We hire out handling robots to injection moulders and car-body shops whose floors are full.
We need a heavy six-axis arm that stands on a shelf above the machine and reaches down into it, and hirers are seldom gentle with it.

1. Quantity: 400 a year.
2. It carries 200 kg at the tool flange, and reaches 3.0 m from the turning axis to the wrist centre.
3. The shelf ends 500 mm ahead of the turning axis. The arm must pass that edge and bring the wrist centre 1.5 m below the shelf's top.
4. Machines stand all round it, so it needs the full circle, with no dead sector. The three main axes run at 80°/s or more. It returns to a point within 0.2 mm.
5. The shelf bears 2,500 kg and has 1,300 mm (depth) by 950 mm for the base. It has twelve M24 threads on an 800 mm circle, at 37.5°, 52.5° and 62.5° to each side of the fore-and-aft line, front and rear. Four 45 mm guide sleeves, 12 mm high, stand on the same circle at 45°.
6. Tool face: ISO 9409-1-160-11-M12.
7. Units are hosed down between hires: IP67 for gear cases, motors, electronics and plugs.
8. With the power off it must hold its load in any pose. A fitter must be able to free any single axis by hand.
9. Sooner or later a hirer will drive it into the end of its turning travel at full speed. Only a cheap part may suffer.
10. It carries a size 70 corrugated hose to the tool.
11. Our 400 V cabinet connects by one power plug and one signal plug.
12. Price aim: 60,000 dollars without the cabinet.
13. The maker is an iron foundry with a machine shop. It cuts gear teeth but can't grind them after hardening, and its lathes take 1 m at most.

---

**What the shelf asks of the arm**

Two poses set the sizes: full stretch with 200 kg, and the arm hanging down past the shelf's edge.

At full stretch the flange is 2.64 m from the shoulder, so the load alone makes 200 × 9.81 × 2.64 = 5.2 kN m. With the arm's own weight I estimate 14.7 kN m. No sensible motor holds that all day, so the shoulder needs balancing.

| Choice | Taken | Alternative, and why it loses |
|---|---|---|
| Shoulder | 600 ahead of the turning axis, 630 up | 300 ahead: the links grow by 0.3 m for the same reach, which adds 0.6 kN m of load alone where 0.15 is spare. The shelf's edge also stops the arm at about 148° |
| Balance | Spring cylinder, about 400 kg | Counterweight 1 m behind the shoulder: 9.7 kN m needs 990 kg, and the robot passes 2.8 t |
| Wrist drive | Motors in the wrist | Motors at the elbow, with nested shafts: they fill the tube where the cables run, and need bevel gears, which an ordinary hobbing machine can't cut |
| Turning stop | Tilting pin | Fixed post: pin and lug widths cost some 25° of the circle |

Reach is 600 + 1,280 + √(1,142² + 200²) = 3,039 mm. With the lower arm at 160° the elbow is 573 below the shelf's top, and the wrist centre gets to 1,715 below. The arm's flank then passes the shelf's edge with about 140 mm to spare.

**Holding up the shoulder**

The balancer pulls on a crank of 150 through a 60 mm rod. Two packs of two nested springs work in series at 150 N/mm, and pull with 42 kN upright and 86 kN at 160°. With the arm level they give 64.8 kN × 0.15 m = 9.7 kN m, which leaves 5.0 for the motor.

That pull sits 228 mm to one side of the robot's middle. Carried by the shoulder reducer alone it would be an overturning moment of about 20 kN m. The lower arm's foot is therefore a fork: the near cheek is screwed to the reducer, and the far one, 48 thick, runs on a spherical roller bearing that takes up to 62 kN. At the elbow one cheek is enough.

**Torque at each axis**

Axes 1 and 2 are reckoned with the load at the flange. For axes 3 to 6 I allow for a tool whose load centre is 0.3 m beyond the flange, or 0.2 m off the last axis. The ratings are what is left after losses in the gears.

| Axis | Needed, kN m | Motor × ratio | Rated / peak, kN m | Speed |
|---|---|---|---|---|
| 1 | 7 to reach 80°/s in 1 s (about 5,000 kg m²) | 24 N m × 184 | 3.7 / 11.6 | 100°/s |
| 2 | 5.0 at full stretch, 6.3 in the worst pose | 24 × 250 | 5.15 / 16.1 | 90°/s |
| 3 | 3.2 load + about 1.5 own weight | 24 × 235 | 4.85 / 15.1 | 90°/s |
| 4 | 200 × 9.81 × 0.5 = 1.0 | 18 × 76 | 1.3 / 3.6 | 150°/s |
| 5 | 1.0 | 9.5 × 144 | 1.28 / 4.0 | 120°/s |
| 6 | 0.4 | 9.5 × 81 | 0.65 / 2.0 | 190°/s |

Axes 1, 2, 3 and 6 use bought cycloidal reducers, whose own bearings carry the links. Axes 4 and 5 use spur gears that the maker hobs, driven by pinions on the bought motors. That saves two bought reducers, keeps axis 4 hollow for cables, and fits axis 5 into one thick cheek of the wrist.

Hobbed teeth move a little in hardening, so each last pinion is picked by tooth thickness to leave 0.06 of backlash. The tube of the upper arm is 160 across with 14 walls. The standing load stresses it below 30 MPa, even at its cable window.

At the tilt axis, screw friction holds 2.4 kN m of the 4.0 peak. Two coiled spring pins, which shear at 4.1, take the rest.

**A stop that is meant to bend**

The stop pin tilts 22° each way in a pocket of the base, so the frame's lug passes a half turn on either side. At 100°/s the moving mass holds ½ × 5,000 × 1.745² = 7.6 kJ. The pin is soft S235 on a tempered 40 mm axle. I estimate that it starts to bend at 135 kN and takes 8 kJ in 18°. The lug is flared and tied to the skirt by a web, so that the pin gives first.

**Castings, gears and plate at 400 a year**

The price aim and the volume rule out permanent moulds for pieces this large, and the maker has its own foundry. The links are sand-cast.

| Pieces | Material | Process | What it asks of the shape |
|---|---|---|---|
| Base, frame, lower arm, arm housing, tube, wrist fork, tilt housing, shoulder cover, balancer housings and ears, rod eye, spring guide | Ductile iron | Sand cast, machined | 1.2° draft, 3 mm stock, core prints |
| Gear covers, cable covers, balancer cap | Aluminium A356 | Sand cast by an aluminium foundry, as the maker pours iron; machined | The same |
| Gears and pinion shafts | 16MnCr5 | Turned, hobbed, case-hardened; bores and seats ground | Way out for the hob |
| Support shaft, crank pin, trunnion, tool flange, stop axle, piston sleeve | 42CrMo4 | Turned | |
| Piston, guide tube, cable sleeve, seal cap, pin spacer | Steel C45 | Turned | |
| Balancer rod | Hardened shafting | Sawn, ends milled | At 1,161 long it won't go in the lathe |
| Springs | Spring steel | Hot-coiled, ground, peened, preset | |
| Hose guard, swing arm, hose shield, clamp plate and nut, brackets, hatch, stop pin | Mild steel S235 | Laser or flame cut, or sawn; some bent or welded | |
| Plug plate, box lid | Galvanised DX51D | Laser | |
| Electronics cover, battery lid | Aluminium 5052 | Laser, tapped | |
| Button guard | PA6-GF30 | Moulded | Draft |
| Gasket of the electronics cover | Foam | Die-cut | |
| Two circuit boards | FR4 | Etched, components placed | |

Motors with brakes and resolvers, reducers, bearings, seals, plugs, rubber stops and hose holders are bought.

**Cables and the hose**

The harness rises through a 98 mm bore in axis 1, where it twists. It is clipped at the deck, the foot of the lower arm and the elbow, and enters the tube from behind. The lead of motor 6 lies under the wrist's cable cover like a clock spring, 0.7 m long, so axis 5 bends it and does not twist it.

The tool hose hangs from a sprung swing arm over the elbow. A shield on the lower arm carries its second holder. The third stands on the wrist, on a plate 8 thick, and leads the hose over the fork. Without it up to 1.4 m of hose would run free from the elbow to the tool; it leaves 0.6.

**Putting it together and looking after it**

1. Screw reducer 1 into the frame, fit the stop pin to the base, and screw the two together. Add motor 1 and reducer 2.
2. Close the balancer in a press, pin it to the lower arm, and hang both in the frame. Add the shoulder cover and motor 2.
3. Build the upper arm on the bench and hoist it on. Add the hose guard, motor 4 and the swing arm.
4. Build the wrist on the bench and screw it to the tube.
5. Fit harness, boards, hose shield and the wrist's hose holder, fill with oil, test brakes and seals.

The battery comes out with its own lid. Six buttons under a guard free one axis each. The arm must be slung first, since a freed axis can drop under its load. The balancer's bearings in the ears need no grease, and a nipple feeds the one in the rod eye.

**Check against the brief**

| Need | Verdict |
|---|---|
| Reach 3.0 m | Met: 3,039 mm |
| 200 kg | Moved in every pose: axis 2 needs 6.9 kN m at most, and has 16.1 at its peak. Continuous holding in the worst pose is to be tested |
| 1.5 m below the shelf | Met: 1,715 mm |
| Full circle | Met: 180° each way |
| 80°/s | Met: 90°/s at the slowest main axis |
| Within 0.2 mm | Missed when the load on the wrist gears reverses: up to 0.26 mm. Otherwise to be tested |
| 2,500 kg | 2,255 kg by estimate, or 2,455 with its load. That leaves only 45 kg, so it is to be weighed. If that margin is used up, base and frame must be cast lighter before any arm goes on a shelf |
| Base room | Met: 1,136 × 833 mm of 1,300 × 950, its front 425 ahead of the axis and the edge at 500 |
| Shelf threads, guide sleeves, tool face | Met: twelve 30 mm holes for M24 and four 45 mm seats, 14 deep, on 800 mm; eleven M12 and a 12 mm pin hole on 160 mm |
| IP67 | To be tested |
| Holds without power | Met: axis 2 has 2 × 42 N m × 250 = 21 kN m against 6.9 with the load centre 0.3 m out, or 15.3 if the balancer fails; axis 4 has 20 × 76 = 1.5 against 1.0 |
| One axis freed by hand | Met only while the cabinet's 24 V feeds the release buttons. With no supply at all they are dead. A 24 V battery that fits the power plug and feeds them isn't in the model yet, and must be added before release |
| End-stop crash | Not shown: the moving mass alone brings 7.6 of the pin's 8 kJ. Motor 1, still pushing at its peak of 11.6 kN m, adds the other 0.4 within 2° of turning. Unless the drive cuts out sooner, the pin must be thicker, and its lug and axle stronger. Then to be tested |
| Size 70 hose | Held at the lower arm, over the elbow and on the wrist, with a limit on axis 3. Its run to the tool, as axes 4 to 6 turn, is to be tested |
| 400 V cabinet, two plugs | Met: one of size 24B for power, rated 500 V, and one of size 6B for signals |
| 60,000 dollars | Not costed: bought parts, castings and hours have to be added up before release. Sand castings, own hobbed gears and plate brackets serve it |

Trade-offs, and what stays open:

- Axis 2 has little to spare. Its worst pose asks 25 N m of a 24 N m motor, and only reducer friction brings that to about 22. A load centre 0.3 m beyond the flange adds 0.6 kN m, so that full stretch too asks more than the rated 5.15. Whenever the arm stands still, the cabinet sets the brakes, those of all six axes together, since they share one supply. But slow lifting at 6.9 kN m asks 32 N m of motor 2, so its effective torque over a working cycle has to be worked out. Above 24 it needs a larger motor or stronger springs. Axis 3 needs the same sum: its 4.7 of 4.85 kN m rests on an estimated weight.
- The wrist gears leave 3.9 minutes of arc at axis 5 and 2.2 at axis 4. With the hand square to the tube that is 0.23 and 0.13 mm at the flange, or 0.26 together, when the load reverses. The cabinet's program brings both axes to each point from the same side, which costs some cycle time. Where a gripped part's weight pulls the gears onto their other flanks, the point is taught once empty and once loaded. The miss itself remains: for 0.2 mm the gears may leave only 3.0 and 1.7 minutes, which asks for flanks ground by a gear shop. Whether the hire firm can work with the two remedies instead is still to be asked.
- With the hose kit fitted, axis 3 is set to end at −150° instead of −180°.
- All four springs are sheared by about 735 MPa at 160°, so their life needs a test. Their fatigue under the swing from 360 MPa upright has to be worked out first; if it falls short, they need thicker wire. If the balancer fails at full stretch, up to 14.7 + 0.6 = 15.3 kN m hang on axis 2. One brake of 42 N m would hold 10.5, and the arm would fall. Motor 2 therefore has two in line, which hold 21. That is 37% more than hangs there, because the arm's weight is estimated and a falling arm must also be stopped. The second brake lies in free room under the motor's cover, weighs 3 kg and draws 0.67 A. When both close at full speed they can load reducer 2 with 21 kN m, so it is ordered for that.
- The connection box and the cable ways are open and drain. Besides the earth post, the oil drain and sealed plugs, only sheathed cables lie in them.
- The lower arm's 48 mm cheek stands on 15 mm walls, so the foundry needs risers and chills there.

The model that follows has no lighter base or frame: whether they are needed, and by how much, only a built arm can show on the scales. A trial arm can be built for that. I won't release any for hire before it is weighed, any lighter castings that it calls for are made, the battery for the release buttons is added, the open sums are done with the changes they call for, and the open tests are passed.

design.py (build123d, millimetres) builds the pieces and their assembly, and ends with product, the parts list, where each made piece names the folder of its shop programs. Its other words: bodies: what moves as one, the first standing still; joins: how the copies of a body hold; joints: a tree, each at 0 in the pose drawn; stops: copies that meet at the end of a range; loops: pins that close a linkage; couples: gears, screws, belts and cables; followers: pushed along until they touch; springs: their two ends; cables: drawn only; order: each copy with the way it comes from, and how far; show: about six seconds of the product at work; stands: false if it is held, hung or bolted down; mounted: what a wall, door or bench holds; yearly: how many are made in a year; spec: the ratings, loads, sizes and flows of such a product; drives: what moves each axis; tools: tool points with their payload; tolerances: datums, sizes and fits that matter, by piece. Part 1 of 8:

FILE: design.py
"""It faces -x; each piece of a link is drawn from that link's axis, at zero pose."""

import math
from functools import cache
from typing import NamedTuple

from build123d import *


# ---- Axes
SHOULDER = (-600, 630)  # axis 2: x, z
LOWER_ARM, ELBOW_OFFSET, FOREARM, HAND = 1280, 200, 1142, 200
AXIS_2, AXIS_3, AXIS_5 = -40, 61, 69
STOCK, DRAFT = 3, 1.2  # left on cast faces that are machined; degrees on walls that a pattern draws
LEAD_IN, SEAL_LEAD_IN = 1, (2.7, 6)  # a shaft that enters a lip seal has the cone of DIN 3760: deep, long
MARK = (20, 4, 3)  # cast ribs on both links of an axis, in line at its zero: long, wide, high
SHRINK, TIGHT, SNUG, SLIP = 0.08, 0.04, 0.02, 0.04  # on the inner piece: over size in the last gears; in other gears, bushes, large bearings and the stop axle; in small bearings; under size in pilots
DRIVE_FIT = 0.06  # over size in the gear of axis 4, whose seat is short
SHIM = 1  # picked at assembly, in steps of 0.05, to preload the taper roller bearings of the pinion shafts and of axis 5
GRINDING_RELIEF = 0.4  # under size, where a wheel runs out
PITCH = {3: 0.5, 4: 0.7, 5: 0.8, 6: 1, 8: 1.25, 10: 1.5, 12: 1.75, 16: 2, 20: 2.5, 24: 3}
CLEARANCE = {3: 3.4, 4: 4.5, 5: 5.5, 6: 6.6, 8: 9, 10: 11, 12: 13.5, 16: 17.5, 24: 25}
COUNTERBORE = {4: 8, 6: 11, 8: 15, 10: 18, 12: 20, 16: 26}
DRILL_POINT = 140

# ---- Base
BASE_FRONT, BASE_REAR, BASE_HALF = -425, 711, 416
BASE_OUTLINE = [(BASE_FRONT, 0, 0), (-418, -150, 300), (-350, -325, 260), (-190, -BASE_HALF, 60), (400, -BASE_HALF, 0)]
BASE_SKIN = [(0, -STOCK), (620, -STOCK), (620, 68), (400, 86, 200), (236, 116, 30), (222, 134, 8), (200.6, 138, 10), (200, 160 + STOCK), (0, 160 + STOCK)]
BASE_WALL, BASE_TOP, BASE_SEAT, BASE_CEILING = 20, 160, 152, 118
BASE_ROOM = [(0, -10), (620, -10), (620, 46), (400, 66), (215, 98), (174, 100), (158, BASE_CEILING - STOCK), (0, BASE_CEILING - STOCK)]
BASE_RIBS = [20, 90, 160, 200, 340]  # degrees
ANCHOR_CIRCLE, ANCHOR_ANGLES, ANCHOR_D, ANCHOR_SPOT, ANCHOR_PAD = 800, (37.5, 52.5, 62.5), 30, 48, 58  # M24 into the platform
GUIDE_ANGLE, GUIDE_D, GUIDE_SEAT = 45, 18, (45, 14)  # the seats in the sole take the platform's guide sleeves
BASE_RELIEF, BASE_MARK_AT = (330, 24, 6), (0, -228)  # under the side walls, between the feet: long, deep, high
BASE_BOSSES = [(325, -150, 108, 44, 16), (20, 280, 116, 22, 8)]  # x, y, top, across, thread
BASE_SIDE_HOLES = {"-y": [(600, 35)], "+y": [(20, 50), (520, 114)]}
BASE_CLIP_AT, BASE_CLIP_Z, BASE_CLIP_BORE = (250, 37), 78, 50
DRAIN_1, DRAIN_HOSE_D, DRAIN_END = (100, 310), 16, (505, -170, 26)  # radius and angle of the port; the hose ends in the connection box
BOX_SIDE = [(372, -STOCK), (655, -STOCK), (BASE_REAR, 160, 14), (BASE_REAR - 12, 166, 0), (440, 189, 16), (372, 66)]  # x, z
BOX_WALL_X, BOX_WINDOW = 600, (560, 84)
LID_MIDDLE, LID_SLOPE, LID_SIZE, LID_T = (548, 179.5), 5, (186, 740), 2
PLATE_SIZE, PLATE_Z, PLATE_T = (620, 118), 84, 4
POWER_PLUG_Y, SIGNAL_PLUG_Y, POWER_CUTOUT, SIGNAL_CUTOUT = -110, 120, (112, 35), (52, 35)  # bulkhead housings 24B and 6B
SHELL_DEPTH, SHELL_ENTRY = 32, 12  # a closed shell behind each connector's plate, and the cable entry on its back
POWER_ENTRIES, SIGNAL_ENTRIES = [(-48, 0, 5), (-34, 0, 8), *[(u, 0, 12) for u in range(-18, 47, 16)]], [(-18, 0, 8), (-3, 0, 11), (15, 0, 14)]  # place and size of each cable
EARTH_AT, EARTH_Z, EARTH_WASHER, BOX_FLOOR = (500, -260), 140, (6.4, 11, 0.7), 14  # a post with a bare spot face
STOP_PIVOT, STOP_Y, STOP_T, STOP_TILT, STOP_AXLE = (30, 52), -345, 50, 22, (40, 140)
STOP_POCKET, STOP_FLOOR, STOP_LUG, STOP_LUG_Z = (240, 84), 12, (38, 70), 244
STOP_ROOT, STOP_WEB = (100, 318), 32  # the lug flares to that width above that level, and a web ties it to the skirt, so that the pin bends first
STOP_THROAT, STOP_HEEL_R = (62, 80), 50  # the pocket is so wide up to that level; the heel clears its floor between the two toes
STOP_SIDE = [(92, 0), (88, 10, 5), (45, 36, 30), (40, 183, 40), (68, 219, 10), (58, 255, 6)]  # half of the pin, from its pivot
DAMPER, DAMPER_T, BUFFER_T, DAMPER_GRIP = 50, 16, 32, 5  # the end stops of axes 2 and 3 are the thick ones, with 21 mm over the screw's head
BASE_DAMPER_X, BASE_DAMPER_Z = 392, 150


class Reducer(NamedTuple):
    """Three diameters, then levels along the axis toward the output; posts is the angle of the first of the carrier's three."""
    flange: int
    pilot: int
    carrier: int
    back: int
    face: int
    flange_t: int
    out: int
    ratio: int
    posts: int = 90
    bore: int = 0


SKIRT_LOW = 225
REDUCER_1 = Reducer(444, 376, 330, -347, -SKIRT_LOW, 59, -BASE_SEAT, 53, bore=116)
REDUCER_2 = Reducer(430, 370, 320, -108, 0, 45, 55, 250, posts=60)
REDUCER_3 = Reducer(345, 286, 256, 140, 190, 38, 275, 235)
REDUCER_6 = Reducer(190, 156, 126, 94, 128, 20, 172, 81)
PILOT_DEPTH = 5
SLEEVE_D, SLEEVE_BORE, SLEEVE_FLANGE, SLEEVE_FLANGE_T = 110, 98, 160, 8


# ---- Servo motors: across flats, length, pilot, screw circle, screw, flange thickness, rotor, shaft
class Motor(NamedTuple):
    square: int
    length: int
    pilot: int
    circle: int
    screw: int
    flange: int
    rotor: int
    shaft: int


LARGE_MOTOR = Motor(176, 262, 130, 200, 10, 18, 96, 32)
LONG_MOTOR = Motor(130, 258, 95, 145, 8, 12, 72, 22)
SMALL_MOTOR = Motor(124, 200, 95, 145, 8, 12, 68, 22)
MOTOR_PILOT_T, LARGE_SHAFT_LENGTH, LARGE_KEY = 4, 80, (10, 3, 30)  # key: wide, proud, long
INPUT_D, INPUT_6_D, INPUT_LENGTH, INPUT_END = 48, 36, 71, 15  # the input gears; those of reducers 2 and 3 have an end wall, by which they are screwed to the shaft
MOTOR_RING, MOTOR_GROOVE = (7, 3), (4, 2.3)  # O-ring: its bore over the pilot, and cord; its groove in the flange: wide, deep


# ---- Spur gears, 20 degrees, and the faces between which their teeth lie
# Backlash of the wrist: 0.15 at the motors and 0.12 in the middle mesh of axis 5. The bores' positions and the motors' pilots take 0.09 and 0.05 of that at worst; the rest is for what the quench distorts
# The last meshes have 0.06, their pinions being picked by tooth thickness after hardening, in steps of 0.01, to suit their housing. In all that is 2.2 minutes of arc at axis 4 and 3.9 at axis 5
# A gear shop grinds the flanks to ISO 1328 grade 5 after hardening; here they are hobbed to size
class Gear(NamedTuple):
    module: float
    teeth: int
    shift: float
    low: float
    high: float
    backlash: float = 0.02  # off each tooth
    fillet: float = 0  # in the root, where the hob leaves a large one


CENTRE_GEAR, PINION_1 = Gear(2.5, 146, 0, 353, 377, 0.1), Gear(2.5, 42, 0, 352, 378, 0.1)  # their backlash lies ahead of reducer 1, and is 0.07 minutes of arc at the axis
MOTOR_PINION_4, GEAR_4 = Gear(1.5, 12, 0.4, 158, 184), Gear(1.5, 124, -0.4, 160, 182, 0.13)
PINION_4, WHEEL_4 = Gear(3, 13, 0.4, 185, 230), Gear(3, 96, -0.4, 187, 229, 0.04)
# Axis 5, 144 : 1. At 1.5 times the rated torque no flank bears more than 1250 MPa, where 1500 is endured; at the peak of 4000 N m none more than 1800, and no root more than 630
MOTOR_PINION_5, GEAR_5A = Gear(1.25, 12, 0.4, 133, 157), Gear(1.25, 104, -0.4, 134, 156, 0.13)
PINION_5A, GEAR_5B = Gear(2.5, 14, 0.4, 177, 206), Gear(2.5, 72, -0.4, 178, 205, 0.1)
PINION_5B, WHEEL_5 = Gear(5, 13, 0.4, 130, 178), Gear(5, 42, -0.4, 132, 176, 0.04, 2.4)
PINION_1_HUB, SET_SCREW = (56, 20), (8, 12)


def centres(a, b):
    return a.module * (a.teeth + b.teeth) / 2


# ---- Bearings and lip seals: bore, outside, width
SUPPORT_BEARING, EYE_BEARING, EAR_BEARING = (55, 100, 31), (50, 90, 28), (50, 75, 35)
EAR_RING, EAR_SPHERE = 28, 66  # ISO 12240-1 series E: the width of the outer ring, and the sphere; the inner ring stands 3.5 proud of it on each side
TUBE_FRONT_BEARING, TUBE_REAR_BEARING = (140, 210, 45), (120, 180, 38)
SHAFT_4_BEARING, SHAFT_5A_BEARING, SHAFT_5B_BEARING, TILT_BEARING = (25, 52, 16.25), (20, 42, 15), (30, 55, 17), (100, 140, 25)
SLEEVE_SEAL, TUBE_FRONT_SEAL, TUBE_REAR_SEAL, TILT_SEAL, TRUNNION_SEAL = (110, 130, 12), (180, 215, 15), (100, 120, 12), (95, 115, 8), (110, 130, 8)
SUPPORT_CIRCLIP, EYE_CIRCLIP = (103.5, 3), (93.5, 3)  # DIN 472: groove, thickness


def housing(bearing):
    """The bore for an outer ring: the middle of P7, so that the ring is gripped."""
    return bearing[1] - (0.03 if bearing[1] <= 80 else 0.04 if bearing[1] <= 120 else 0.05)


# ---- Frame
DECK_LOW, DECK_TOP, GEAR_ROOM_TOP, SKIRT_D = 355, 404, 385, 456
DECK_OUTLINE = [(-470, -30, 20), (-470, -150, 30), (-150, -322, 60), (120, -338, 40), (290, -318, 45), (272, -150, 60), (246, -110, 30), (246, 120, 200), (215, 430, 20), (-415, 430, 20), (-415, -30, 12)]
MOTOR_1_AT, MOTOR_1_FACE = (0, -centres(CENTRE_GEAR, PINION_1)), 432
SKIRT_RIBS, CAM_HOLE_Z = 20, 268
DECK_EYE, DECK_EYE_D = (236, -268), 44
DECK_EDGE_Y, DECK_EDGE_HOLES = -342, [(-70, 385), (10, 385), (90, 385)]
DRUM_D, DRUM_ROOM, DRUM_FACE, DRUM_FLOOR = 484, 424, -146, -40
WEB_OUTLINE = [(*SHOULDER, 268), (150, 440, 30), (150, 722, 30), (-60, 1250, -498), (*SHOULDER, 286), (-778, 872, 42)]
LIFTING_EYE, LIFTING_EYE_D = (-772, 866), 54
WEB_PANEL = [(-604, 690, 10), (-190, 690, 10), (-190, 752, 12), (-530, 896, 200), (-604, 902, 20)]
WEB_RIB, WEB_HOLE, STOP_HOLES = (238, 262, 96, 150), (-672, 892), (240, (45, 60, 75, 90, 105))  # radii, angles; x, z; radius and angles of the holes for extra stops
WEB_BOSS, DRUM_PAD, FRAME_PARTING = (26, -60), (189, 44, 6), -6  # round that hole: across, y; on the front of the drum: angle, wide, high; the parting runs along the back of the web
NEAR_WALL_Y = (-130, -14)
NEAR_WALL = [(-470, 380), (226, 380), (226, 742, 30), (-170, 742, 500), (-470, 840)]
FRAME_WALL = 16
NEAR_ROOM = [(-462, 418, 8), (206, 418, 14), (206, 726, 14), (-170, 726, 400), (-440, 812, 16), (-372, 726, 100), (-350, 630, 100), (-372, 520, 100)]  # its tip keeps a full wall from the holes for extra stops
CABLE_HATCH, CABLE_PORT, CABLE_PORT_D = (40, -70, 130, 70), (-98, 500), 44  # x, y, long, wide; x, z
SMB_MIDDLE, SMB_SIZE, SMB_FACE, SMB_COVER_T, SMB_RIM = (-242, 566), (222, 306), -152, 10, 20
FORK_PADS, FORK_PAD_HOLES, FAR_FORK_HOLES = (-98, 142), (590, 640, 690), (252, 96, (12, 525))  # the far ones: wide, high, middle
FAR_WALL_Y, FAR_RIM_Y, FAR_BOSS_Y = (414, 434), 458, (356, 464)
FAR_WALL = [(-660, 590, 0), (-420, DECK_LOW, 80), (222, DECK_LOW, 20), (222, 740, 0), (100, 740, 200), (-200, 700, 400), (-340, 712, 0), (-600, 705, 0)]
FAR_CHEEK = [(*SHOULDER, 78), (-395, 425, 70), (-330, 385, 30), (-330, 690, 26), (-480, 686, 30)]
POST_FACE, POST_T = 265, 60
BALANCER_PIVOT, BALANCER_Y, BALANCER_HALF = (322, 705), 228, 182
EAR_Y = (BALANCER_Y - BALANCER_HALF - 3 - POST_T / 2, BALANCER_Y + BALANCER_HALF + 3 + POST_T / 2)
EAR_D, EAR_FOOT, EAR_PITCH = 140, (230, 35), 180
TRUNNION_END = EAR_Y[1] - BALANCER_Y + EAR_BEARING[2] / 2
SUPPORT_HEAD, SUPPORT_SEAT, SUPPORT_FACE, SUPPORT_FLOOR, SUPPORT_BOSS, SUPPORT_RELIEF = 110, 72, 444, 299, 284, 91
COVER_2_T, COVER_2_RECESS, COVER_2_CIRCLE, COVER_2_PATTERN, MOTOR_2_FACE = 24, 250, 454, (16, 11.25), -165
OIL_PLUGS_2 = [(172, 84), (172, 150), (172, 270)]  # radius, angle
OIL_PLUG_1, DECK_CLIP_AT = (80, 40), (-330, 103)
BUTTONS_AT, BUTTON_PITCH, GUARD_SIZE, GUARD_WALL, FINGER_HOLE = (-260, 510), 20, (50, 150, 22), 3, 15
SMB_GLAND, GLAND_D = (-176, 610), 20
GASKET_T, GASKET_GAP, BUTTON_D, BUTTON_HOLE = 3, 2, 8, 12  # foam, squeezed by a third until the cover meets its spacers
PARTITION_X, HARNESS_SEAL_AT, HARNESS_SEAL_D, HARNESS_SEAL_CIRCLE = (-146, -132), (-72, 640), 56, 32  # shuts the boards' room off from the cable way
SMB_BOARD, SMB_BOARD_AT, BRAKE_BOARD = (130, 96), (-262, 644), (72, 140)
BOARD_T, BOARD_CORNER, BOARD_SPACER, BATTERY_AT, BATTERY = 1.6, 3, 12, (-186, 506), (56, 100, 36)  # the battery holds two layers of three 4/3A cells
BATTERY_LID_SIZE, BATTERY_LID_T, BATTERY_WINDOW = (72, 152), 4, (58, 128)

# ---- Lower arm: z along it, front and rear ridge, near and far face
ARM_ROWS = [(100, -204, 140, 60, 340), (220, -204, 92, 60, 338), (320, -196, 84, 61, 331), (450, -176, 106, 70, 320), (580, -166, 128, 94, 322),
            (700, -163, 147, 134, 354), (820, -164, 163, 176, 404), (930, -168, 174, 193, 433), (1100, -177, 182, 196, 440), (1300, -182, 182, 196, 436)]
ARM_RIDGE, ARM_CORNER, ARM_WALL = 17, 26, 15
CRANK = 150
CRANK_POCKET_AT = (CRANK - 16, 0)  # cores out the crank boss from the reducer's side
CRANK_FOOT = [(0, 0), (64, 0), (46, 1, 22), (26, 63), (0, 63)]  # radius, height: round that pocket the boss flares into the near cheek
NEAR_CHEEK_Y, FAR_CHEEK_Y, CRANK_BOSS_Y = (60, 102), (292, 339), 196
NEAR_CHEEK = [(0, 0, 186), (CRANK, 0, 60), (30, 205, 30), (-158, 190, 30)]
ARM_FAR_CHEEK = [(0, 0, 82), (CRANK, 0, 58), (50, 160, 30), (-156, 140, 30)]
STOP_ARC = (226, 290, 82, 124)  # radii, angles
ELBOW_D, ELBOW_CHEEK, ELBOW_RELIEF, ELBOW_WELL = 310, 315, 420, 276
ELBOW_SCOOP = [(460, 1150), (460, 1480), (332, 1480), (332, 1215, 130)]  # y, z
ELBOW_WEB = [(196, 950), (331, 1070, 60), (331, 1230), (276, 1230), (276, 1062, 30), (196, 990)]  # y, z: the cheek runs from wall to wall, and down into the near wall
ARM_BOSSES, ARM_BAR_Z, ARM_PLUG = [(-97, 508), (50, 508)], 657, (-24, 582)
ARM_RAILS, ARM_RAIL_Z, ARM_FAR_BOSSES = (-55, 45), (900, 1100), [(-85, 715), (75, 715)]
RAIL_LUG, RAIL_HOLES = (32, 1030), (972, 994)  # outward of each rail, z
FOOT_CLIP_X, FOOT_CLIP_AT, ELBOW_CLIP_Y, ELBOW_CLIP_AT = -20, (126, 120), 346, (-33, 1132)
ARM_DAMPER = (322, 1106)  # y, z
ELBOW_STOP, ELBOW_STOP_Y = (240, 38), 224  # places of the buffers of axis 3: radius, and angle to each side of the arm
PIN_D, PIN_SHOULDER, PIN_END, PIN_HEAD = 50, 58, 167, 337

# ---- Balancer: z along it from its pivot, to the rear
BALANCER_JOINT, BALANCER_END, BALANCER_NOSE, SPRING_FLOOR = 150, 548, -548, -482
BALANCER_D, BALANCER_BORE, BALANCER_PILOT, BALANCER_LUG = 356, 332, 344, 210
FRONT_SKIN = [(0, BALANCER_NOSE), (62, BALANCER_NOSE, 8), (66, -508, 10), (176, -504, 36), (BALANCER_D / 2 + 2, 100, 10), (190, 112, 6), (190, BALANCER_JOINT + STOCK), (0, BALANCER_JOINT + STOCK)]
REAR_SKIN = [(0, BALANCER_JOINT - PILOT_DEPTH - STOCK), (190, BALANCER_JOINT - PILOT_DEPTH - STOCK), (190, 176, -2), (BALANCER_D / 2 + 2, 177), (BALANCER_D / 2, 200), (BALANCER_D / 2, 470, 20), (186, 484, 10), (186, BALANCER_END - 6, 30), (118, BALANCER_END - 2, 0), (116, BALANCER_END + STOCK), (0, BALANCER_END + STOCK)]
CAP_D, CAP_T, CAP_CROWN, CAP_HEIGHT, CAP_PILOT = 222, 10, 132, 66, 120
ROD_D, ROD_FLATS, BUSH, WIPER = 60, (55, 30, 27), (60, 65, 60), (60, 70, 7)  # the flats: across, long, and their middle from the eye
GUIDE_TUBE_D, GUIDE_TUBE_BORE, GUIDE_TUBE_END, GUIDE_TUBE_FLANGE = 80, 62, -190, (112, 10, 4)  # with a bush at each end; its flange: across, thick, sunk
BUSH_FREE_BORE = 60.1  # its press fit closes it by 0.03, and nothing else presses on it: that leaves 0.07 on the h6 rod
EYE_D, EYE_T, EYE_NECK, EYE_NECK_D, STUD, NIPPLE_D = 124, 52, 112, 72, (24, 70), 6
EYE_FLARE, EYE_RAMP = (30, 60), 24  # the neck flares into the ring: angle to its axis, radius; its flanks fall to the ring's width over that length
PISTON_D, PISTON_T, PISTON_BACK = 296, 24, 514  # its back at the shortest
PISTON_SLEEVE_D, PISTON_SLEEVE_T = 56, 54  # under the piston screw's head: it spreads the load, and lets the screw stretch
GUIDE_T, GUIDE_HUB, SPRING_STEP, SPRING_PILOT = 14, (110, 70), (240, 4), (172, 18)  # the step centres the outer spring and carries the inner one
# Wire, outside, active coils, free length. They pull 42 to 86 kN; with the curvature factor they are sheared by 360 MPa upright, 650 at 120 degrees and 735 at 160
OUTER_SPRING, INNER_SPRING = (40, 324, 5.75, 619), (30, 236, 8.25, 612)
CLIP_Z, CLIP_TOP, LIFTING_LUG = -130, 196, (-192, 263)

# ---- Arm housing: from axis 3; the tube's axis lies ELBOW_OFFSET above it
TUBE_AT = (0, ELBOW_OFFSET)
HOUSING_FRONT, CASE_FRONT, CASE_FLOOR, CASE_JOINT, COVER_4_BACK, DOME_END = -232, 138, 156, 222, 276, 384
BARREL = [(0, HOUSING_FRONT - STOCK), (122, HOUSING_FRONT - STOCK, 5), (126, -130, 20), (103, -96, 20), (103, 84, 20), (114, 108, 10), (114, 150), (0, 150)]
CASE_OUTLINE = [(*TUBE_AT, 182), (-160, 222, 124), (-282, 218, 40), (-286, 104, 36), (-200, 58, 34), (96, 68, 44)]
CASE_RIM, COVER_FLANGE = 26, 12
MOTOR_3_FACE, DRUM_3_D, DRUM_3_FLOOR = 110, 352, 130
MOTOR_4_AT, MOTOR_4_FACE = (-245, 150), 128
HOUSING_WEB = [(0, 0, 180), (130, 215, 30), (-176, 215, 30)]
HOUSING_LUG = [(0, 0, 170), (-178, -70, 24), (-112, -182, 18), (56, -186, 18)]
ELBOW_LUG, ELBOW_LUG_Y = (210, 270, 133.5, 156.5), (96, 250)  # radii, angles; it reaches over the reducer to the buffers
OIL_PLUGS_3 = [(132, 250), (132, 290)]  # radius, angle
HOUSING_WEB_HOLES = (200, (52, 66))  # radius, angles
SIDE_PAD_Y, SIDE_PAD_HOLES = -130, [(-196, 262), (-130, 262), (20, 262), (86, 262)]
DOME_D, DOME_TOP_D, DOME_DISH, DOME_WALL, DOME_SCREW_CIRCLE, DOME_HOOD_ANGLE = 274, 190, 126, 5, 236, 218
OIL_PLUGS_4 = [(-168, 296), (100, 80)]
FRONT_CUP_X, REAR_CUP_X = -167, 92  # backs of the outer rings
BEARING_NUT, WHEEL_NUT, WHEEL_4_HUB = (120, 155, 26), (105, 140, 22), (136, 160)  # thread, outside, width; the hub: across, and where it begins
KEY_4, KEY_5, SMALL_KEY, KEY_DEPTH = (28, 16, 56), (14, 9, 22), (8, 7, 18), {8: 4, 14: 5.5, 28: 10}  # DIN 6885
WHEEL_4_SEAT, SEAT_4, SEAT_5A, SEAT_5B = 110, 30, 24, 50  # gear seats on the tube and on the pinion shafts

# ---- Tube: from axis 3 along its own axis
TUBE_END, TUBE_FLANGE, TUBE_FLANGE_T, TUBE_D, TUBE_TAIL = -625, 224, 22, 160, 284
TUBE_BORE, TUBE_PILOT, NUT_PITCH, THREAD_RELIEF = 72, 140, 2, (3, 5)  # the relief: under size, wide
TUBE_PAD_Y, TUBE_PAD_HOLES = 86, [(-582, -18), (-582, 18), (-486, -18), (-486, 18), (-316, 0)]
HATCH_X, HATCH_SIZE, HATCH_T, TUBE_DAMPER_X = -420, (190, 76), 3, -548

# ---- Wrist: from its centre; x, near and far side, half height, corner
WRIST_END = FOREARM + TUBE_END
WRIST_ROWS = [(140, -124, 140, 122, 36), (240, -124, 146, 124, 40), (330, -122, 146, 119, 52), (410, -113, 126, 113, 84), (465, -111, 112, 111, 106), (WRIST_END - 10, -110, 110, 110, 108)]
WRIST_WALL, FORK_GAP, TILT_HALF = 13, 103, 98
THROAT = [(-200, -200), (240, -200), (156, -56, 60), (156, 56, 60), (240, 200), (-200, 200)]
GEAR_CHEEK = [(0, 0, 133), (205, 0, 112), (290, 0, 74), (205, 0, 112)]
GEAR_FLOOR, GEAR_JOINT, GEAR_COVER_BACK, GEAR_RIM, COVER_5_WALL = 128, 178, 226, 23, 10
CABLE_JOINT, CABLE_COVER_BACK = -138, -174
CABLE_COVER_SCREWS = [(-116, 0), (146, -92), (146, 92), (408, -40), (408, 40)]
MOTOR_5_FACE, MOTOR_WAY, PINION_WAY, CABLE_WAY = 100, 172, 34, (399, 0, 26)
TILT_CUP_Y, TILT_CUP_BOSS, WHEEL_5_HOLLOW = 113, (160, 134), 168  # the wheel's rim overhangs the boss round its bearing: across, y
OIL_PLUGS_5 = [(150, -62), (224, 60)]
COVER_5_DISC, WRIST_PAD = (130, 214), (436, 76, 60, 134)  # across, y; x, long, high, y
WRIST_STOP = (121, 140)  # axis 5 meets its dampers at that angle, so far along the tilt housing
COUPLING, COUPLING_AT, PLUG_5_AT = (26, 76), (168, -8), (-24, 16)
SOCKET_6, SOCKET_GROOVE, PLUG_6, LEAD_GRIP = (23, 12), (28, 10), (27, 46), 14  # thread, high: the socket on the side of motor 6 slides down the groove; its plug passes the trunnion's bore
WRIST_D = 11  # the wrist's hybrid cables
TILT_D, TILT_BORE, TILT_BOSS, TILT_PILOT, MOTOR_6_FACE, TILT_NOTCH = 192, 174, 116, 44, -68, (64, -24)
OIL_PLUG_6 = (0, -92)
WHEEL_5_THREAD = 22  # the wheel's screws stand in oil, so their holes stay blind in the tilt housing's cast wall
TRUNNION_BORE, TRUNNION_BACK, TILT_CIRCLE = 36, 152, 72
SEAL_CAP_D, SEAL_CAP_T, SEAL_CAP_CIRCLE, SEAL_CAP_BACK = 172, 8, 156, 150
WHEEL_PIN, FLANGE_DOWEL, FLANGE_DOWEL_AT = (12, 40, 18), (10, 24, 12), (50, 18)  # across, long, and how far it stands out; radius and angle
FLANGE_D, FLANGE_HUB, FLANGE_T = 200, 174, 17
ISO_CIRCLE, ISO_RECESS, ISO_RECESS_DEPTH, ISO_PIN = 160, 100, 8, 12  # ISO 9409-1-160-11-M12

# ---- Dress kit: the guard plate lies over the arm housing
GUARD_AT, GUARD_SLOPE, GUARD_Y, GUARD_X, GUARD_T, GUARD_LIP = (0, 423), 13, (-430, 46), (-250, 114), 6, 44
RAIL_D, RAIL_WALL, RAIL_BEND, RAIL_FEEDS = 42, 3, 90, (576, 64)
SHEET_T, FOOT_T, GUSSET_X, GUSSET = 3, 8, -66, (146, 130)
SPRING_BOX, PIVOT_HEAD, PIVOT_PIN = (140, 184), 60, (8, 20)
SWING_AT, SWING_ANGLE, SWING_SECTION, SWING_LOW, SWING_Y = (-12, -358), -17, (60, 40, 3), 46, (-60, 540)
SWING_STOP, SWING_STOP_Y, CRUSH_SLEEVE_D = (70, 96), 72, 20
CLAMP_AT, CLAMP_PLATE, CLAMP_BLOCK, CLAMP_FOOT, CLAMP_RING = (-98, 498), (184, 92), (44, 128), 22, (66, 100)
CLAMP_NUT, CLAMP_SLEEVE_D, CLAMP_LATCH, SEAM = (56, 10), 14, (16, 42, 24), 1  # the round nut under the swing arm: across, thick; the slots of the swing bolts that shut the hose clamp: wide, high, deep
SHIELD_Y, SHIELD_Z, SHIELD_WING_Z, SHIELD_X, SHIELD_RING = 450, (520, 1110), 780, (-80, 74, 130, 214, 360), (170, 550)  # edges and bends, in the flat
CLIP_PLATE, CLIP_WING = (76, 310), (130, 116)
WRIST_BRACKET, WRIST_RING_Z = (80, 244, 26), 176  # wide, high, and how far it reaches below the tube's axis; the hose passes over the fork at that height
JUNCTION_X, JUNCTION_Z, JUNCTION_LEGS, JUNCTION_T, JUNCTION_PLUG = -8, (-325, -156), (90, 76), PLATE_T, (35, 65)  # bulkhead housing 10B
JUNCTION_ENTRIES = [(0, side * 6, WRIST_D) for side in (-1, 1)]
EQUIPMENT_Z, EQUIPMENT_SPOTS = 336, [(x, 60) for x in (-190, -60, 90)]
REAR_CLIP_AT, REAR_CLIP_Z, TOP_CLIP_BORE, REAR_CLIP_BORE = (190, -142), 21, 38, 28


# ======== Sketches and solids. Across z a sketch's coordinates are x, y; across y they are x, z; across x they are y, z.
def spot(axis, level, at=(0, 0)):
    return Vector({"x": (level, at[0], at[1]), "y": (at[0], level, at[1]), "z": (at[0], at[1], level)}[axis[-1]])


def on(way, level, spots=((0, 0),)):
    """A plane at each spot of a face that looks along way ("+x", "-y", ...)."""
    normal = spot(way, -1 if way[0] == "-" else 1)
    return [Plane(spot(way, level, at), x_dir=(0, 1, 0) if way[-1] == "x" else (1, 0, 0), z_dir=normal) for at in spots]


def across(axis, level):
    return {"x": Plane.YZ.offset(level), "y": Plane.XZ.offset(-level), "z": Plane.XY.offset(level)}[axis]


def polar(radius, angle, at=(0, 0)):
    return (at[0] + radius * math.cos(math.radians(angle)), at[1] + radius * math.sin(math.radians(angle)))


def ring(d, count, start=0.0, at=(0, 0)):
    return [polar(d / 2, start + 360 * k / count, at) for k in range(count)]


def corners(w, h, at=(0, 0)):
    return [(at[0] + i * w / 2, at[1] + j * h / 2) for i, j in ((-1, -1), (1, -1), (1, 1), (-1, 1))]


def linked(arcs):
    """The face within arcs (start, middle, end), joined by straight lines. Without a middle it is a chamfer."""
    edges = []
    for (a, m, b), following in zip(arcs, arcs[1:] + arcs[:1]):
        if (a - b).length > 1e-3:
            edges.append(Edge.make_line(a, b) if m is None else Edge.make_three_point_arc(a, m, b))
        if (b - following[0]).length > 1e-3:
            edges.append(Edge.make_line(b, following[0]))
    return Face(Wire(edges))


def outline(points):
    """A polygon of corners (u, v) or (u, v, radius); a negative radius is a chamfer."""
    arcs = []
    for before, here, after in zip(points[-1:] + points[:-1], points, points[1:] + points[:1]):
        p, radius = Vector(*here[:2]), here[2] if len(here) > 2 else 0
        a, b = (Vector(*before[:2]) - p).normalized(), (Vector(*after[:2]) - p).normalized()
        half = math.radians(a.get_angle(b)) / 2
        arcs.append((p + a * radius / math.tan(half), p + (a + b).normalized() * radius * (1 / math.sin(half) - 1), p + b * radius / math.tan(half)) if radius > 0 else (p - a * radius, None, p - b * radius))
    return linked(arcs)


def belt(circles, inset=0):
    """The outline of a belt led anticlockwise round circles (u, v, radius); it passes those of negative radius from outside."""
    circles = [(u, v, r - inset) for u, v, r in circles]
    leaving = [math.degrees(math.atan2(b[1] - a[1], b[0] - a[0]) - math.acos((a[2] - b[2]) / math.dist(a[:2], b[:2]))) for a, b in zip(circles, circles[1:] + circles[:1])]
    arcs = []
    for (u, v, r), start, end in zip(circles, leaving[-1:] + leaving[:-1], leaving):
        sweep = (end - start + 1e-6) % 360 - 1e-6 if r > 0 else -((start - end) % 360)
        arcs.append(tuple(Vector(*polar(r, start + sweep * t, (u, v))) for t in (0, 0.5, 1)))
    return linked(arcs)


def sector(inner, outer, start, end):
    bow = lambda r, a, b: tuple(Vector(*polar(r, angle)) for angle in (a, (a + b) / 2, b))
    return linked([bow(outer, start, end), bow(inner, end, start)])


def oblong(w, h, radius=0, at=(0, 0)):
    return outline([(*p, radius) for p in corners(w, h, at)])


def disc(d, at=(0, 0)):
    return Face(Wire([Edge.make_circle(d / 2, Plane((*at, 0)))]))


def pad(axis, a, b, face, edges=(0, 0), draft=0):
    """A sketch extruded along an axis from a to b, with its rims at a and at b rounded, or chamfered by a negative size."""
    start, way = across(axis, a) * face, spot(axis, b - a)
    if draft:
        start = start if start.normal_at().dot(way) > 0 else -start
    solid = Solid.extrude_taper(start, way, draft) if draft else Solid.extrude(start, way)
    for level, radius in zip((a, b), edges):
        if radius:
            rim = [e for e in solid.edges() if all(abs((e @ t).dot(spot(axis, 1)) - level) < 1e-3 for t in (0, 0.5, 1))]
            solid = solid.fillet(radius, rim) if radius > 0 else solid.chamfer(-radius, None, rim)
    return solid


def ridged(axis, parting, a, b, face, edges=(0, 0)):
    """A pad with draft both ways from its parting."""
    return pad(axis, parting, a, face, (0, edges[0]), DRAFT).fuse(pad(axis, parting, b, face, (0, edges[1]), DRAFT)).solid()


def gusset(a, b, face, root, tip, edge=6):
    """A cast rib across x, from a to b at its root. Its flanks have draft along y."""
    wedge = pad("x", a - 1, b + 1, face).intersect(pad("y", root, tip, oblong(b - a, 2000, 0, ((a + b) / 2, 0)), draft=DRAFT)).solid()
    return wedge.fillet(edge, [rim for flank in wedge.faces() if abs(flank.normal_at().X) > 0.9 for rim in flank.edges()])


def turned(axis, profile, at=(0, 0)):
    """A profile of (radius, level) corners revolved about an axis."""
    return Solid.revolve(Plane.XZ * outline(profile), 360, Axis.Z).transform_shape(on("+" + axis, 0, [at])[0].reverse_transform)


def rod(axis, a, b, d, at=(0, 0)):
    return Solid.make_cylinder(d / 2, abs(b - a), on("+" + axis, min(a, b), [at])[0])


def boss(axis, foot, top, d, at=(0, 0), edge=3):
    """A cast boss with draft and a rounded rim."""
    return turned(axis, [(0, foot), (d / 2 + abs(top - foot) / 20, foot), (d / 2, top, edge), (0, top)], at)


def mark(way, level, at, turn=0):
    """A calibration mark on a face that looks along way."""
    return placed(pad("z", -MARK[2], MARK[2], oblong(*MARK[:2], 1)), along(way, level, at, turn))


def between(rows, level):
    """The row at that level, on curves through the rows that never overshoot them."""
    rates = [[(v - u) / (b[0] - a[0]) for u, v in zip(a, b)] for a, b in zip(rows, rows[1:])]
    slopes = [rates[0], *([2 * p * q / (p + q) if p * q > 0 else 0 for p, q in zip(a, b)] for a, b in zip(rates, rates[1:])), rates[-1]]
    k = min(max(sum(row[0] <= level for row in rows) - 1, 0), len(rows) - 2)
    h = rows[k + 1][0] - rows[k][0]
    t = (level - rows[k][0]) / h
    return [(1 + 2 * t) * (1 - t) ** 2 * a + t * (1 - t) ** 2 * h * p + t * t * (3 - 2 * t) * b + t * t * (t - 1) * h * q for a, b, p, q in zip(rows[k], rows[k + 1], slopes[k], slopes[k + 1])]


def lofted(axis, a, b, section, count):
    return Solid.make_loft([across(axis, level) * section(level).outer_wire() for level in (a + (b - a) * k / (count - 1) for k in range(count))])


def placed(shape, where):
    """A copy of a solid built at another place, for use within a piece."""
    return shape.transform_shape(Plane(where).reverse_transform if isinstance(where, Location) else where.reverse_transform)


def flank(gear, radius):
    """Half the angle that a tooth spans at that radius."""
    pressure, base = math.radians(20), gear.module * gear.teeth / 2 * math.cos(math.radians(20))
    here = math.acos(min(base / radius, 1))
    thick = math.pi / 2 + 2 * gear.shift * math.tan(pressure) - gear.backlash / gear.module
    return math.degrees(thick / gear.teeth + math.tan(pressure) - pressure - math.tan(here) + here)


def tip_d(gear):
    return gear.module * (gear.teeth + 2 + 2 * gear.shift)


def root_d(gear):
    return tip_d(gear) - 4.5 * gear.module


def toothed(gear, grow=0.0):
    """The outline of an involute gear, with a tooth on +x."""
    root, tip = root_d(gear) / 2 + grow, tip_d(gear) / 2 + grow
    radii = [root + gear.fillet + (tip - root - gear.fillet) * t for t in (0, 0.2, 0.45, 0.72, 1)]
    edges, step, foot = [], 360 / gear.teeth, flank(gear, radii[0]) + math.degrees(gear.fillet / root)
    for k in range(gear.teeth):
        up, down = ([polar(r, k * step + side * flank(gear, r)) for r in radii] for side in (-1, 1))
        edges += [Edge.make_spline([Vector(p) for p in up]), Edge.make_three_point_arc(up[-1], polar(tip, k * step), down[-1]), Edge.make_spline([Vector(p) for p in down[::-1]]),
                  Edge.make_three_point_arc(polar(root, k * step + foot), polar(root, (k + 0.5) * step), polar(root, (k + 1) * step - foot))]
        if gear.fillet:
            edges += [Edge.make_tangent_arc(polar(root, k * step + side * foot), polar(side, k * step + side * foot - 90), points[0]) for side, points in ((-1, up), (1, down))]
    return Face(Wire(edges))


# ======== Machined features. A piece's list of them shapes its model and drives its programs.
class Seat(NamedTuple):
    """A round face or bore, from its floor outward. Within `inner` there is nothing to cut; a negative one is a spigot that stays."""
    floor: Plane
    d: float
    height: float
    inner: float = 0
    fit: bool = False
    lead: bool = False
    name: str = "seat"

    def solids(self):
        r, mouth = self.d / 2, LEAD_IN * self.lead
        if self.inner < 0:
            return [placed(turned("z", [(-self.inner / 2, 0), (r, 0), (r, self.height), (-self.inner / 2, self.height)]), self.floor)]
        rim = [(r, self.height - mouth), (r + mouth, self.height)] if mouth else [(r, self.height)]
        return [placed(turned("z", [(0, 0), (r, 0), *rim, (0, self.height)]), self.floor)]


class Facing(NamedTuple):
    """An open face from which the stock is milled."""
    floor: Plane
    w: float
    h: float
    name: str = "face"
    height: float = STOCK + 1

    def solids(self):
        return [placed(pad("z", 0, self.height, oblong(self.w, self.h)), self.floor)]


class Slot(NamedTuple):
    """A keyseat with round ends, or a flat across a shaft, along its floor's x."""
    floor: Plane
    length: float
    width: float
    height: float
    name: str = "keyseat"

    def solids(self):
        return [placed(pad("z", 0, self.height + 1, oblong(self.length, self.width, self.width / 2)), self.floor)]


class Holes(NamedTuple):
    """Holes from their mouths inward. kind: drill, flat (flat-bottomed), ream, bore or tap; a blind tapped hole is drilled three pitches deeper."""
    mouths: list
    d: float
    depth: float
    kind: str = "drill"
    through: bool = False
    pitch: float = 0
    name: str = "holes"

    @property
    def lead(self):
        return self.pitch or PITCH[self.d]

    @property
    def drill(self):
        if self.kind in ("tap", "ream"):
            return round((self.d - (self.lead if self.kind == "tap" else 0.15)) * 20) / 20
        return self.d - 0.5 * (self.kind == "bore")

    @property
    def drill_depth(self):
        return self.depth + (0 if self.through else 3 * self.lead if self.kind == "tap" else 2 * (self.kind == "ream"))

    def solids(self):
        r, core = self.d / 2, self.drill / 2
        point = 0 if self.through or self.kind in ("flat", "bore") else core / math.tan(math.radians(DRILL_POINT / 2))
        wall = [(r, -self.depth), (core, -self.depth), (core, -self.drill_depth)] if self.kind == "tap" and not self.through else [(r, -self.drill_depth)]
        hole = turned("z", [(0, STOCK), (r, STOCK), *wall, (0, -self.drill_depth - point)])
        return [placed(hole, mouth) for mouth in self.mouths]


class Screws(NamedTuple):
    """Socket cap screws. Their mouths lie where the thread begins, and look toward the heads, which bear `grip` above."""
    mouths: list
    d: int
    length: int
    grip: float

    def at(self, where):
        return self._replace(mouths=[Plane(where * mouth.location) for mouth in self.mouths])

    def tapped(self, name, through=0):
        return Holes(self.mouths, self.d, through or math.ceil(self.length - self.grip + 2 * PITCH[self.d]), "tap", bool(through), name=name)

    def tapped_from_behind(self, name, wall):
        return Holes([-mouth.offset(-wall) for mouth in self.mouths], self.d, wall + STOCK, "tap", True, name=name)

    def clear(self, name="screw holes", sunk=0):
        holes = [Holes([mouth.offset(self.grip) for mouth in self.mouths], CLEARANCE[self.d], self.grip + STOCK, through=True, name=name)]
        return [Holes([mouth.offset(self.grip + sunk) for mouth in self.mouths], COUNTERBORE[self.d], sunk, "flat", name="counterbores")] * bool(sunk) + holes

    def places(self, link):
        return [link * mouth.offset(self.grip).location for mouth in self.mouths]

    def threads(self):
        depth = self.tapped("").depth
        return [dict(male=False, d=self.d, pitch=PITCH[self.d], to=tuple(m.offset(-depth).origin), **{"from": tuple(m.origin)}) for m in self.mouths]


def face(way, level, d, at=(0, 0), inner=0, height=STOCK + 1, name="face"):
    return Seat(on(way, level, [at])[0], d, height, inner, name=name)


def seat(way, mouth, floor, d, at=(0, 0), inner=0, lead=True, name="seat"):
    return Seat(on(way, floor, [at])[0], d, abs(mouth - floor), inner, True, lead, name)


def bore(way, mouth, end, d, at=(0, 0), fit=True, lead=True, name="bore"):
    return Seat(on(way, end, [at])[0], d, abs(mouth - end), d, fit, fit and lead, name)


def circlip_groove(way, level, circlip, bearing, at=(0, 0)):
    return Seat(on(way, level, [at])[0], circlip[0], circlip[1] + 0.15, bearing[1], name="circlip groove")


def machine(features):
    """Takes the features off the piece that is being built."""
    add([solid for feature in features for solid in feature.solids()], mode=Mode.SUBTRACT)


def stepped(outside, inside=()):
    """A turned piece about z, from the (diameter, level) corners of its outside and of its bore, both from the low end up."""
    bore_line = [(d / 2, z) for d, z in inside[::-1]] or [(0, outside[-1][1]), (0, outside[0][1])]
    return turned("z", [(d / 2, z) for d, z in outside] + bore_line)

def steps(*lengths, chamfer=LEAD_IN, inside=False, seals=()):
    """Corners of a shaft or bore from (diameter, from, to) lengths, with a chamfer at each end and shoulder, or a seal's lead-in at the levels named."""
    points, side = [], -1 if inside else 1
    for k, (d, a, b) in enumerate(lengths):
        before, after = (lengths[i][0] if 0 <= i < len(lengths) else None for i in (k - 1, k + 1))
        broken = [other is None or side * (d - other) > 3 * chamfer for other in (before, after)]
        low, high = (SEAL_LEAD_IN if level in seals else (chamfer, chamfer) for level in (a, b))
        points += [(d - side * 2 * low[0], a), (d, a + low[1])] if broken[0] else [(d, a)]
        points += [(d, b - high[1]), (d - side * 2 * high[0], b)] if broken[1] else [(d, b)]
    return points


class Bend(NamedTuple):
    """A line of the flat. The flange lies to its left, and a positive angle folds it up."""
    start: tuple
    end: tuple
    angle: float
    radius: float


class Sheet(NamedTuple):
    """A flat of corners, with holes (u, v, d), windows (u, v, wide, high) and bends, the outermost first."""
    t: float
    corners: list
    holes: list = []
    windows: list = []
    bends: list = []

    def k(self, bend):
        return 0.38 if bend.radius <= self.t else 0.43 if bend.radius <= 3 * self.t else 0.5

    def allowance(self, bend):
        return math.radians(abs(bend.angle)) * (bend.radius + self.k(bend) * self.t)

    def line(self, bend):
        """At the start of the bend's zone: x along the line, y toward the flange."""
        return Plane((*bend.start, 0), x_dir=Vector(bend.end) - Vector(bend.start), z_dir=(0, 0, 1)).location * Pos(0, -self.allowance(bend) / 2)

    def centre(self, bend):
        return (0, 0, self.t + bend.radius if bend.angle > 0 else -bend.radius)

    def fold(self, *bends):
        """What carries a place on the flat to where these bends put it."""
        where = Location()
        for bend in bends:
            hinge = self.line(bend) * Pos(self.centre(bend))
            where = hinge * Rot(bend.angle, 0, 0) * Pos(0, -self.allowance(bend)) * hinge.inverse() * where
        return where

    def flat(self):
        return outline(self.corners).cut(*[disc(d, (u, v)) for u, v, d in self.holes], *[oblong(w, h, 2, (u, v)) for u, v, w, h in self.windows]).face() if self.holes or self.windows else outline(self.corners)

    def solid(self):
        solid = pad("z", 0, self.t, self.flat())
        for bend in self.bends:
            length, line = math.dist(bend.start, bend.end), self.line(bend)
            beyond = lambda y: placed(Solid.make_box(4000, 2000, 2000, Plane((-2000, y, -1000))), line)
            zone = Solid.revolve(across("y", 0) * oblong(length, self.t, 0, (length / 2, self.t / 2)), abs(bend.angle), Axis(self.centre(bend), (bend.angle, 0, 0)))
            flange = placed(solid.intersect(beyond(self.allowance(bend))).solid(), self.fold(bend))
            solid = solid.cut(beyond(0)).solid().fuse(placed(zone, line), flange).solid()
        return solid


def holes_for(screws, where=Location(), d=None):
    """The screws' holes in the flat of a sheet that lies at that place."""
    return [(round(m.origin.X, 3), round(m.origin.Y, 3), d or CLEARANCE[screws.d]) for m in screws.at(where.inverse()).mouths]


def rounded(w, h, radius, at=(0, 0)):
    return [(*p, radius) for p in corners(w, h, at)]


# ======== Where the links stand
def pin_at(axis_2):
    return polar(CRANK, axis_2, SHOULDER)


ROD_OUT = math.dist(pin_at(AXIS_2), BALANCER_PIVOT)
ROD_IN = math.dist(SHOULDER, BALANCER_PIVOT) - CRANK
BALANCER_SLOPE = math.degrees(math.atan2(BALANCER_PIVOT[1] - pin_at(AXIS_2)[1], BALANCER_PIVOT[0] - pin_at(AXIS_2)[0]))
PISTON_Z = PISTON_BACK - PISTON_T - (ROD_OUT - ROD_IN)
ROD_LENGTH = round(PISTON_Z + 8 + ROD_OUT - EYE_NECK)
PISTON_Z = ROD_LENGTH + EYE_NECK - ROD_OUT - 8
SPRING_LENGTH = (PISTON_Z - SPRING_FLOOR - GUIDE_T) / 2
INNER_SPRING_LENGTH = SPRING_LENGTH - 2 * SPRING_STEP[1]

GROUND = Location()
LINK_2 = Pos(SHOULDER[0], 0, SHOULDER[1]) * Rot(0, -AXIS_2, 0)
LINK_3 = LINK_2 * Pos(0, 0, LOWER_ARM) * Rot(0, -AXIS_3, 0)
LINK_4 = LINK_3 * Pos(0, *TUBE_AT)
WRIST = LINK_4 * Pos(-FOREARM, 0, 0)
LINK_5 = WRIST * Rot(0, 90 - AXIS_5, 0)  # the flange lies along its -z
BALANCER = Pos(BALANCER_PIVOT[0], BALANCER_Y, BALANCER_PIVOT[1]) * Rot(0, 90 - BALANCER_SLOPE, 0)
LID = Pos(LID_MIDDLE[0], 0, LID_MIDDLE[1]) * Rot(0, LID_SLOPE, 0)
GUARD = LINK_3 * Pos(GUARD_AT[0], 0, GUARD_AT[1]) * Rot(0, -GUARD_SLOPE, 0)  # the plate's underside
SWING = GUARD * Pos(SWING_AT) * Rot(0, 0, SWING_ANGLE)
HOSE_CLAMP = SWING * Pos(*CLAMP_AT, SWING_LOW + SWING_SECTION[1] + GUARD_T) * Rot(0, 0, -SWING_ANGLE)


def along(way, level, at=(0, 0), turn=0):
    """The place of a piece whose z looks along way."""
    return on(way, level, [at])[0].location * Rot(0, 0, turn)


def third_corner(a, b, from_a, from_b):
    gap = math.dist(a, b)
    swing = math.degrees(math.acos((from_a**2 + gap**2 - from_b**2) / (2 * from_a * gap)))
    return polar(from_a, math.degrees(math.atan2(b[1] - a[1], b[0] - a[0])) - swing, a)


SHAFT_4_AT = third_corner(TUBE_AT, MOTOR_4_AT, centres(PINION_4, WHEEL_4), centres(MOTOR_PINION_4, GEAR_4))
SHAFT_5B_AT = (centres(PINION_5B, WHEEL_5), 0)
SHAFT_5A_AT = (SHAFT_5B_AT[0] + centres(PINION_5A, GEAR_5B), 0)
MOTOR_5_AT = (SHAFT_5A_AT[0] + centres(MOTOR_PINION_5, GEAR_5A), 0)
ELBOW = (0, LOWER_ARM)


def meshed(gear, at, turn, other, other_at):
    """How far the other gear is turned, for its teeth to stand in the gaps of the first."""
    toward = math.degrees(math.atan2(other_at[1] - at[1], other_at[0] - at[0]))
    return toward + 180 - (0.5 - (toward - turn) * gear.teeth / 360) * 360 / other.teeth


TURN_1 = meshed(CENTRE_GEAR, (0, 0), 0, PINION_1, MOTOR_1_AT)
SHAFT_4_TURN = meshed(WHEEL_4, TUBE_AT, 90, PINION_4, SHAFT_4_AT)
TURN_4 = meshed(GEAR_4, SHAFT_4_AT, SHAFT_4_TURN, MOTOR_PINION_4, MOTOR_4_AT)
SHAFT_5B_TURN = meshed(WHEEL_5, (0, 0), 90 - AXIS_5, PINION_5B, SHAFT_5B_AT)
SHAFT_5A_TURN = meshed(GEAR_5B, SHAFT_5B_AT, SHAFT_5B_TURN, PINION_5A, SHAFT_5A_AT)
TURN_5 = meshed(GEAR_5A, SHAFT_5A_AT, SHAFT_5A_TURN, MOTOR_PINION_5, MOTOR_5_AT)
PINION_1_AT = along("+z", 0, MOTOR_1_AT, TURN_1)
SHAFT_4 = LINK_3 * along("+x", 0, SHAFT_4_AT, SHAFT_4_TURN)
SHAFT_5A, SHAFT_5B = WRIST * along("+y", 0, SHAFT_5A_AT, SHAFT_5A_TURN), WRIST * along("+y", 0, SHAFT_5B_AT, SHAFT_5B_TURN)
CASE_1, CASE_2, CASE_3, CASE_6 = along("-z", 0), along("+y", 0, SHOULDER), LINK_3 * along("+y", 0), LINK_5 * along("-z", 0)
CARRIER_2, CARRIER_3 = LINK_2 * along("+y", 0), LINK_2 * along("+y", 0, ELBOW)
MOTOR_1, MOTOR_2, MOTOR_3 = along("+z", MOTOR_1_FACE, MOTOR_1_AT, 180), along("-y", MOTOR_2_FACE, SHOULDER, -90), LINK_3 * along("-y", MOTOR_3_FACE, turn=180)
MOTOR_4, MOTOR_5, MOTOR_6 = LINK_3 * along("-x", MOTOR_4_FACE, MOTOR_4_AT), WRIST * along("-y", MOTOR_5_FACE, MOTOR_5_AT), LINK_5 * along("+z", MOTOR_6_FACE, turn=-90)


# ======== Screws
def motor_screws(motor, way, level, at=(0, 0)):
    return Screws(on(way, level, ring(motor.circle, 4, 45, at)), motor.screw, {10: 35, 8: 25}[motor.screw], motor.flange)


def round_rim(circles, inset, count, start=0.0):
    rim = belt(circles, inset).outer_wire()
    return [(round(p.X), round(p.Y)) for p in (rim.position_at((start + k / count) % 1) for k in range(count))]


def round_gear_cheek(inset, count, start=0.0):
    """Counted from the cheek's nose, so that both sides are alike."""
    nose = belt(GEAR_CHEEK, inset).outer_wire().param_at_point((inset - GEAR_CHEEK[0][2], 0))
    return round_rim(GEAR_CHEEK, inset, count, nose + start)


def clusters(d, middles, offsets, at=(0, 0)):
    return [polar(d / 2, middle + offset, at) for middle in middles for offset in offsets]


def damper_screws(mouths):
    return Screws(mouths, 6, 16, DAMPER_GRIP)


def arc_end(angle, side, y, at=(0, 0), gap=0):
    """The radial face at an end of a stop lug round axis 2."""
    normal = polar(side, angle + 90)
    return Plane(spot("y", y, polar(sum(STOP_ARC[:2]) / 2, angle, at)), x_dir=(0, 1, 0), z_dir=(normal[0], 0, normal[1])).offset(gap)


def elbow_stop(side):
    """The seat of a buffer of axis 3, on the lower arm's front (-1) or rear (1)."""
    radius, angle = ELBOW_STOP
    normal = polar(side, side * angle)
    return Plane(spot("y", ELBOW_STOP_Y, polar(radius, side * angle - 90, ELBOW)), x_dir=(0, 1, 0), z_dir=(normal[0], 0, normal[1])).offset(-BUFFER_T / 2)


def wrist_stop(side):
    """The seat of a damper of axis 5, below (-1) or above (1) in the fork's throat."""
    angle, reach = side * (180 - WRIST_STOP[0]), WRIST_STOP[1]
    normal = polar(1, angle + side * 90)
    return Plane(spot("y", 0, polar(reach, angle)), x_dir=(0, 1, 0), z_dir=(normal[0], 0, normal[1])).offset(-TILT_D / 2 - DAMPER_T)


SMB_SEAT = SMB_FACE + GASKET_GAP
FOOT_SCREWS = Screws(on("-z", BASE_SEAT, clusters(270, (30, 150, 270), (-30, -18, -6, 6, 18, 30))), 16, 60, BASE_SEAT - BASE_CEILING)
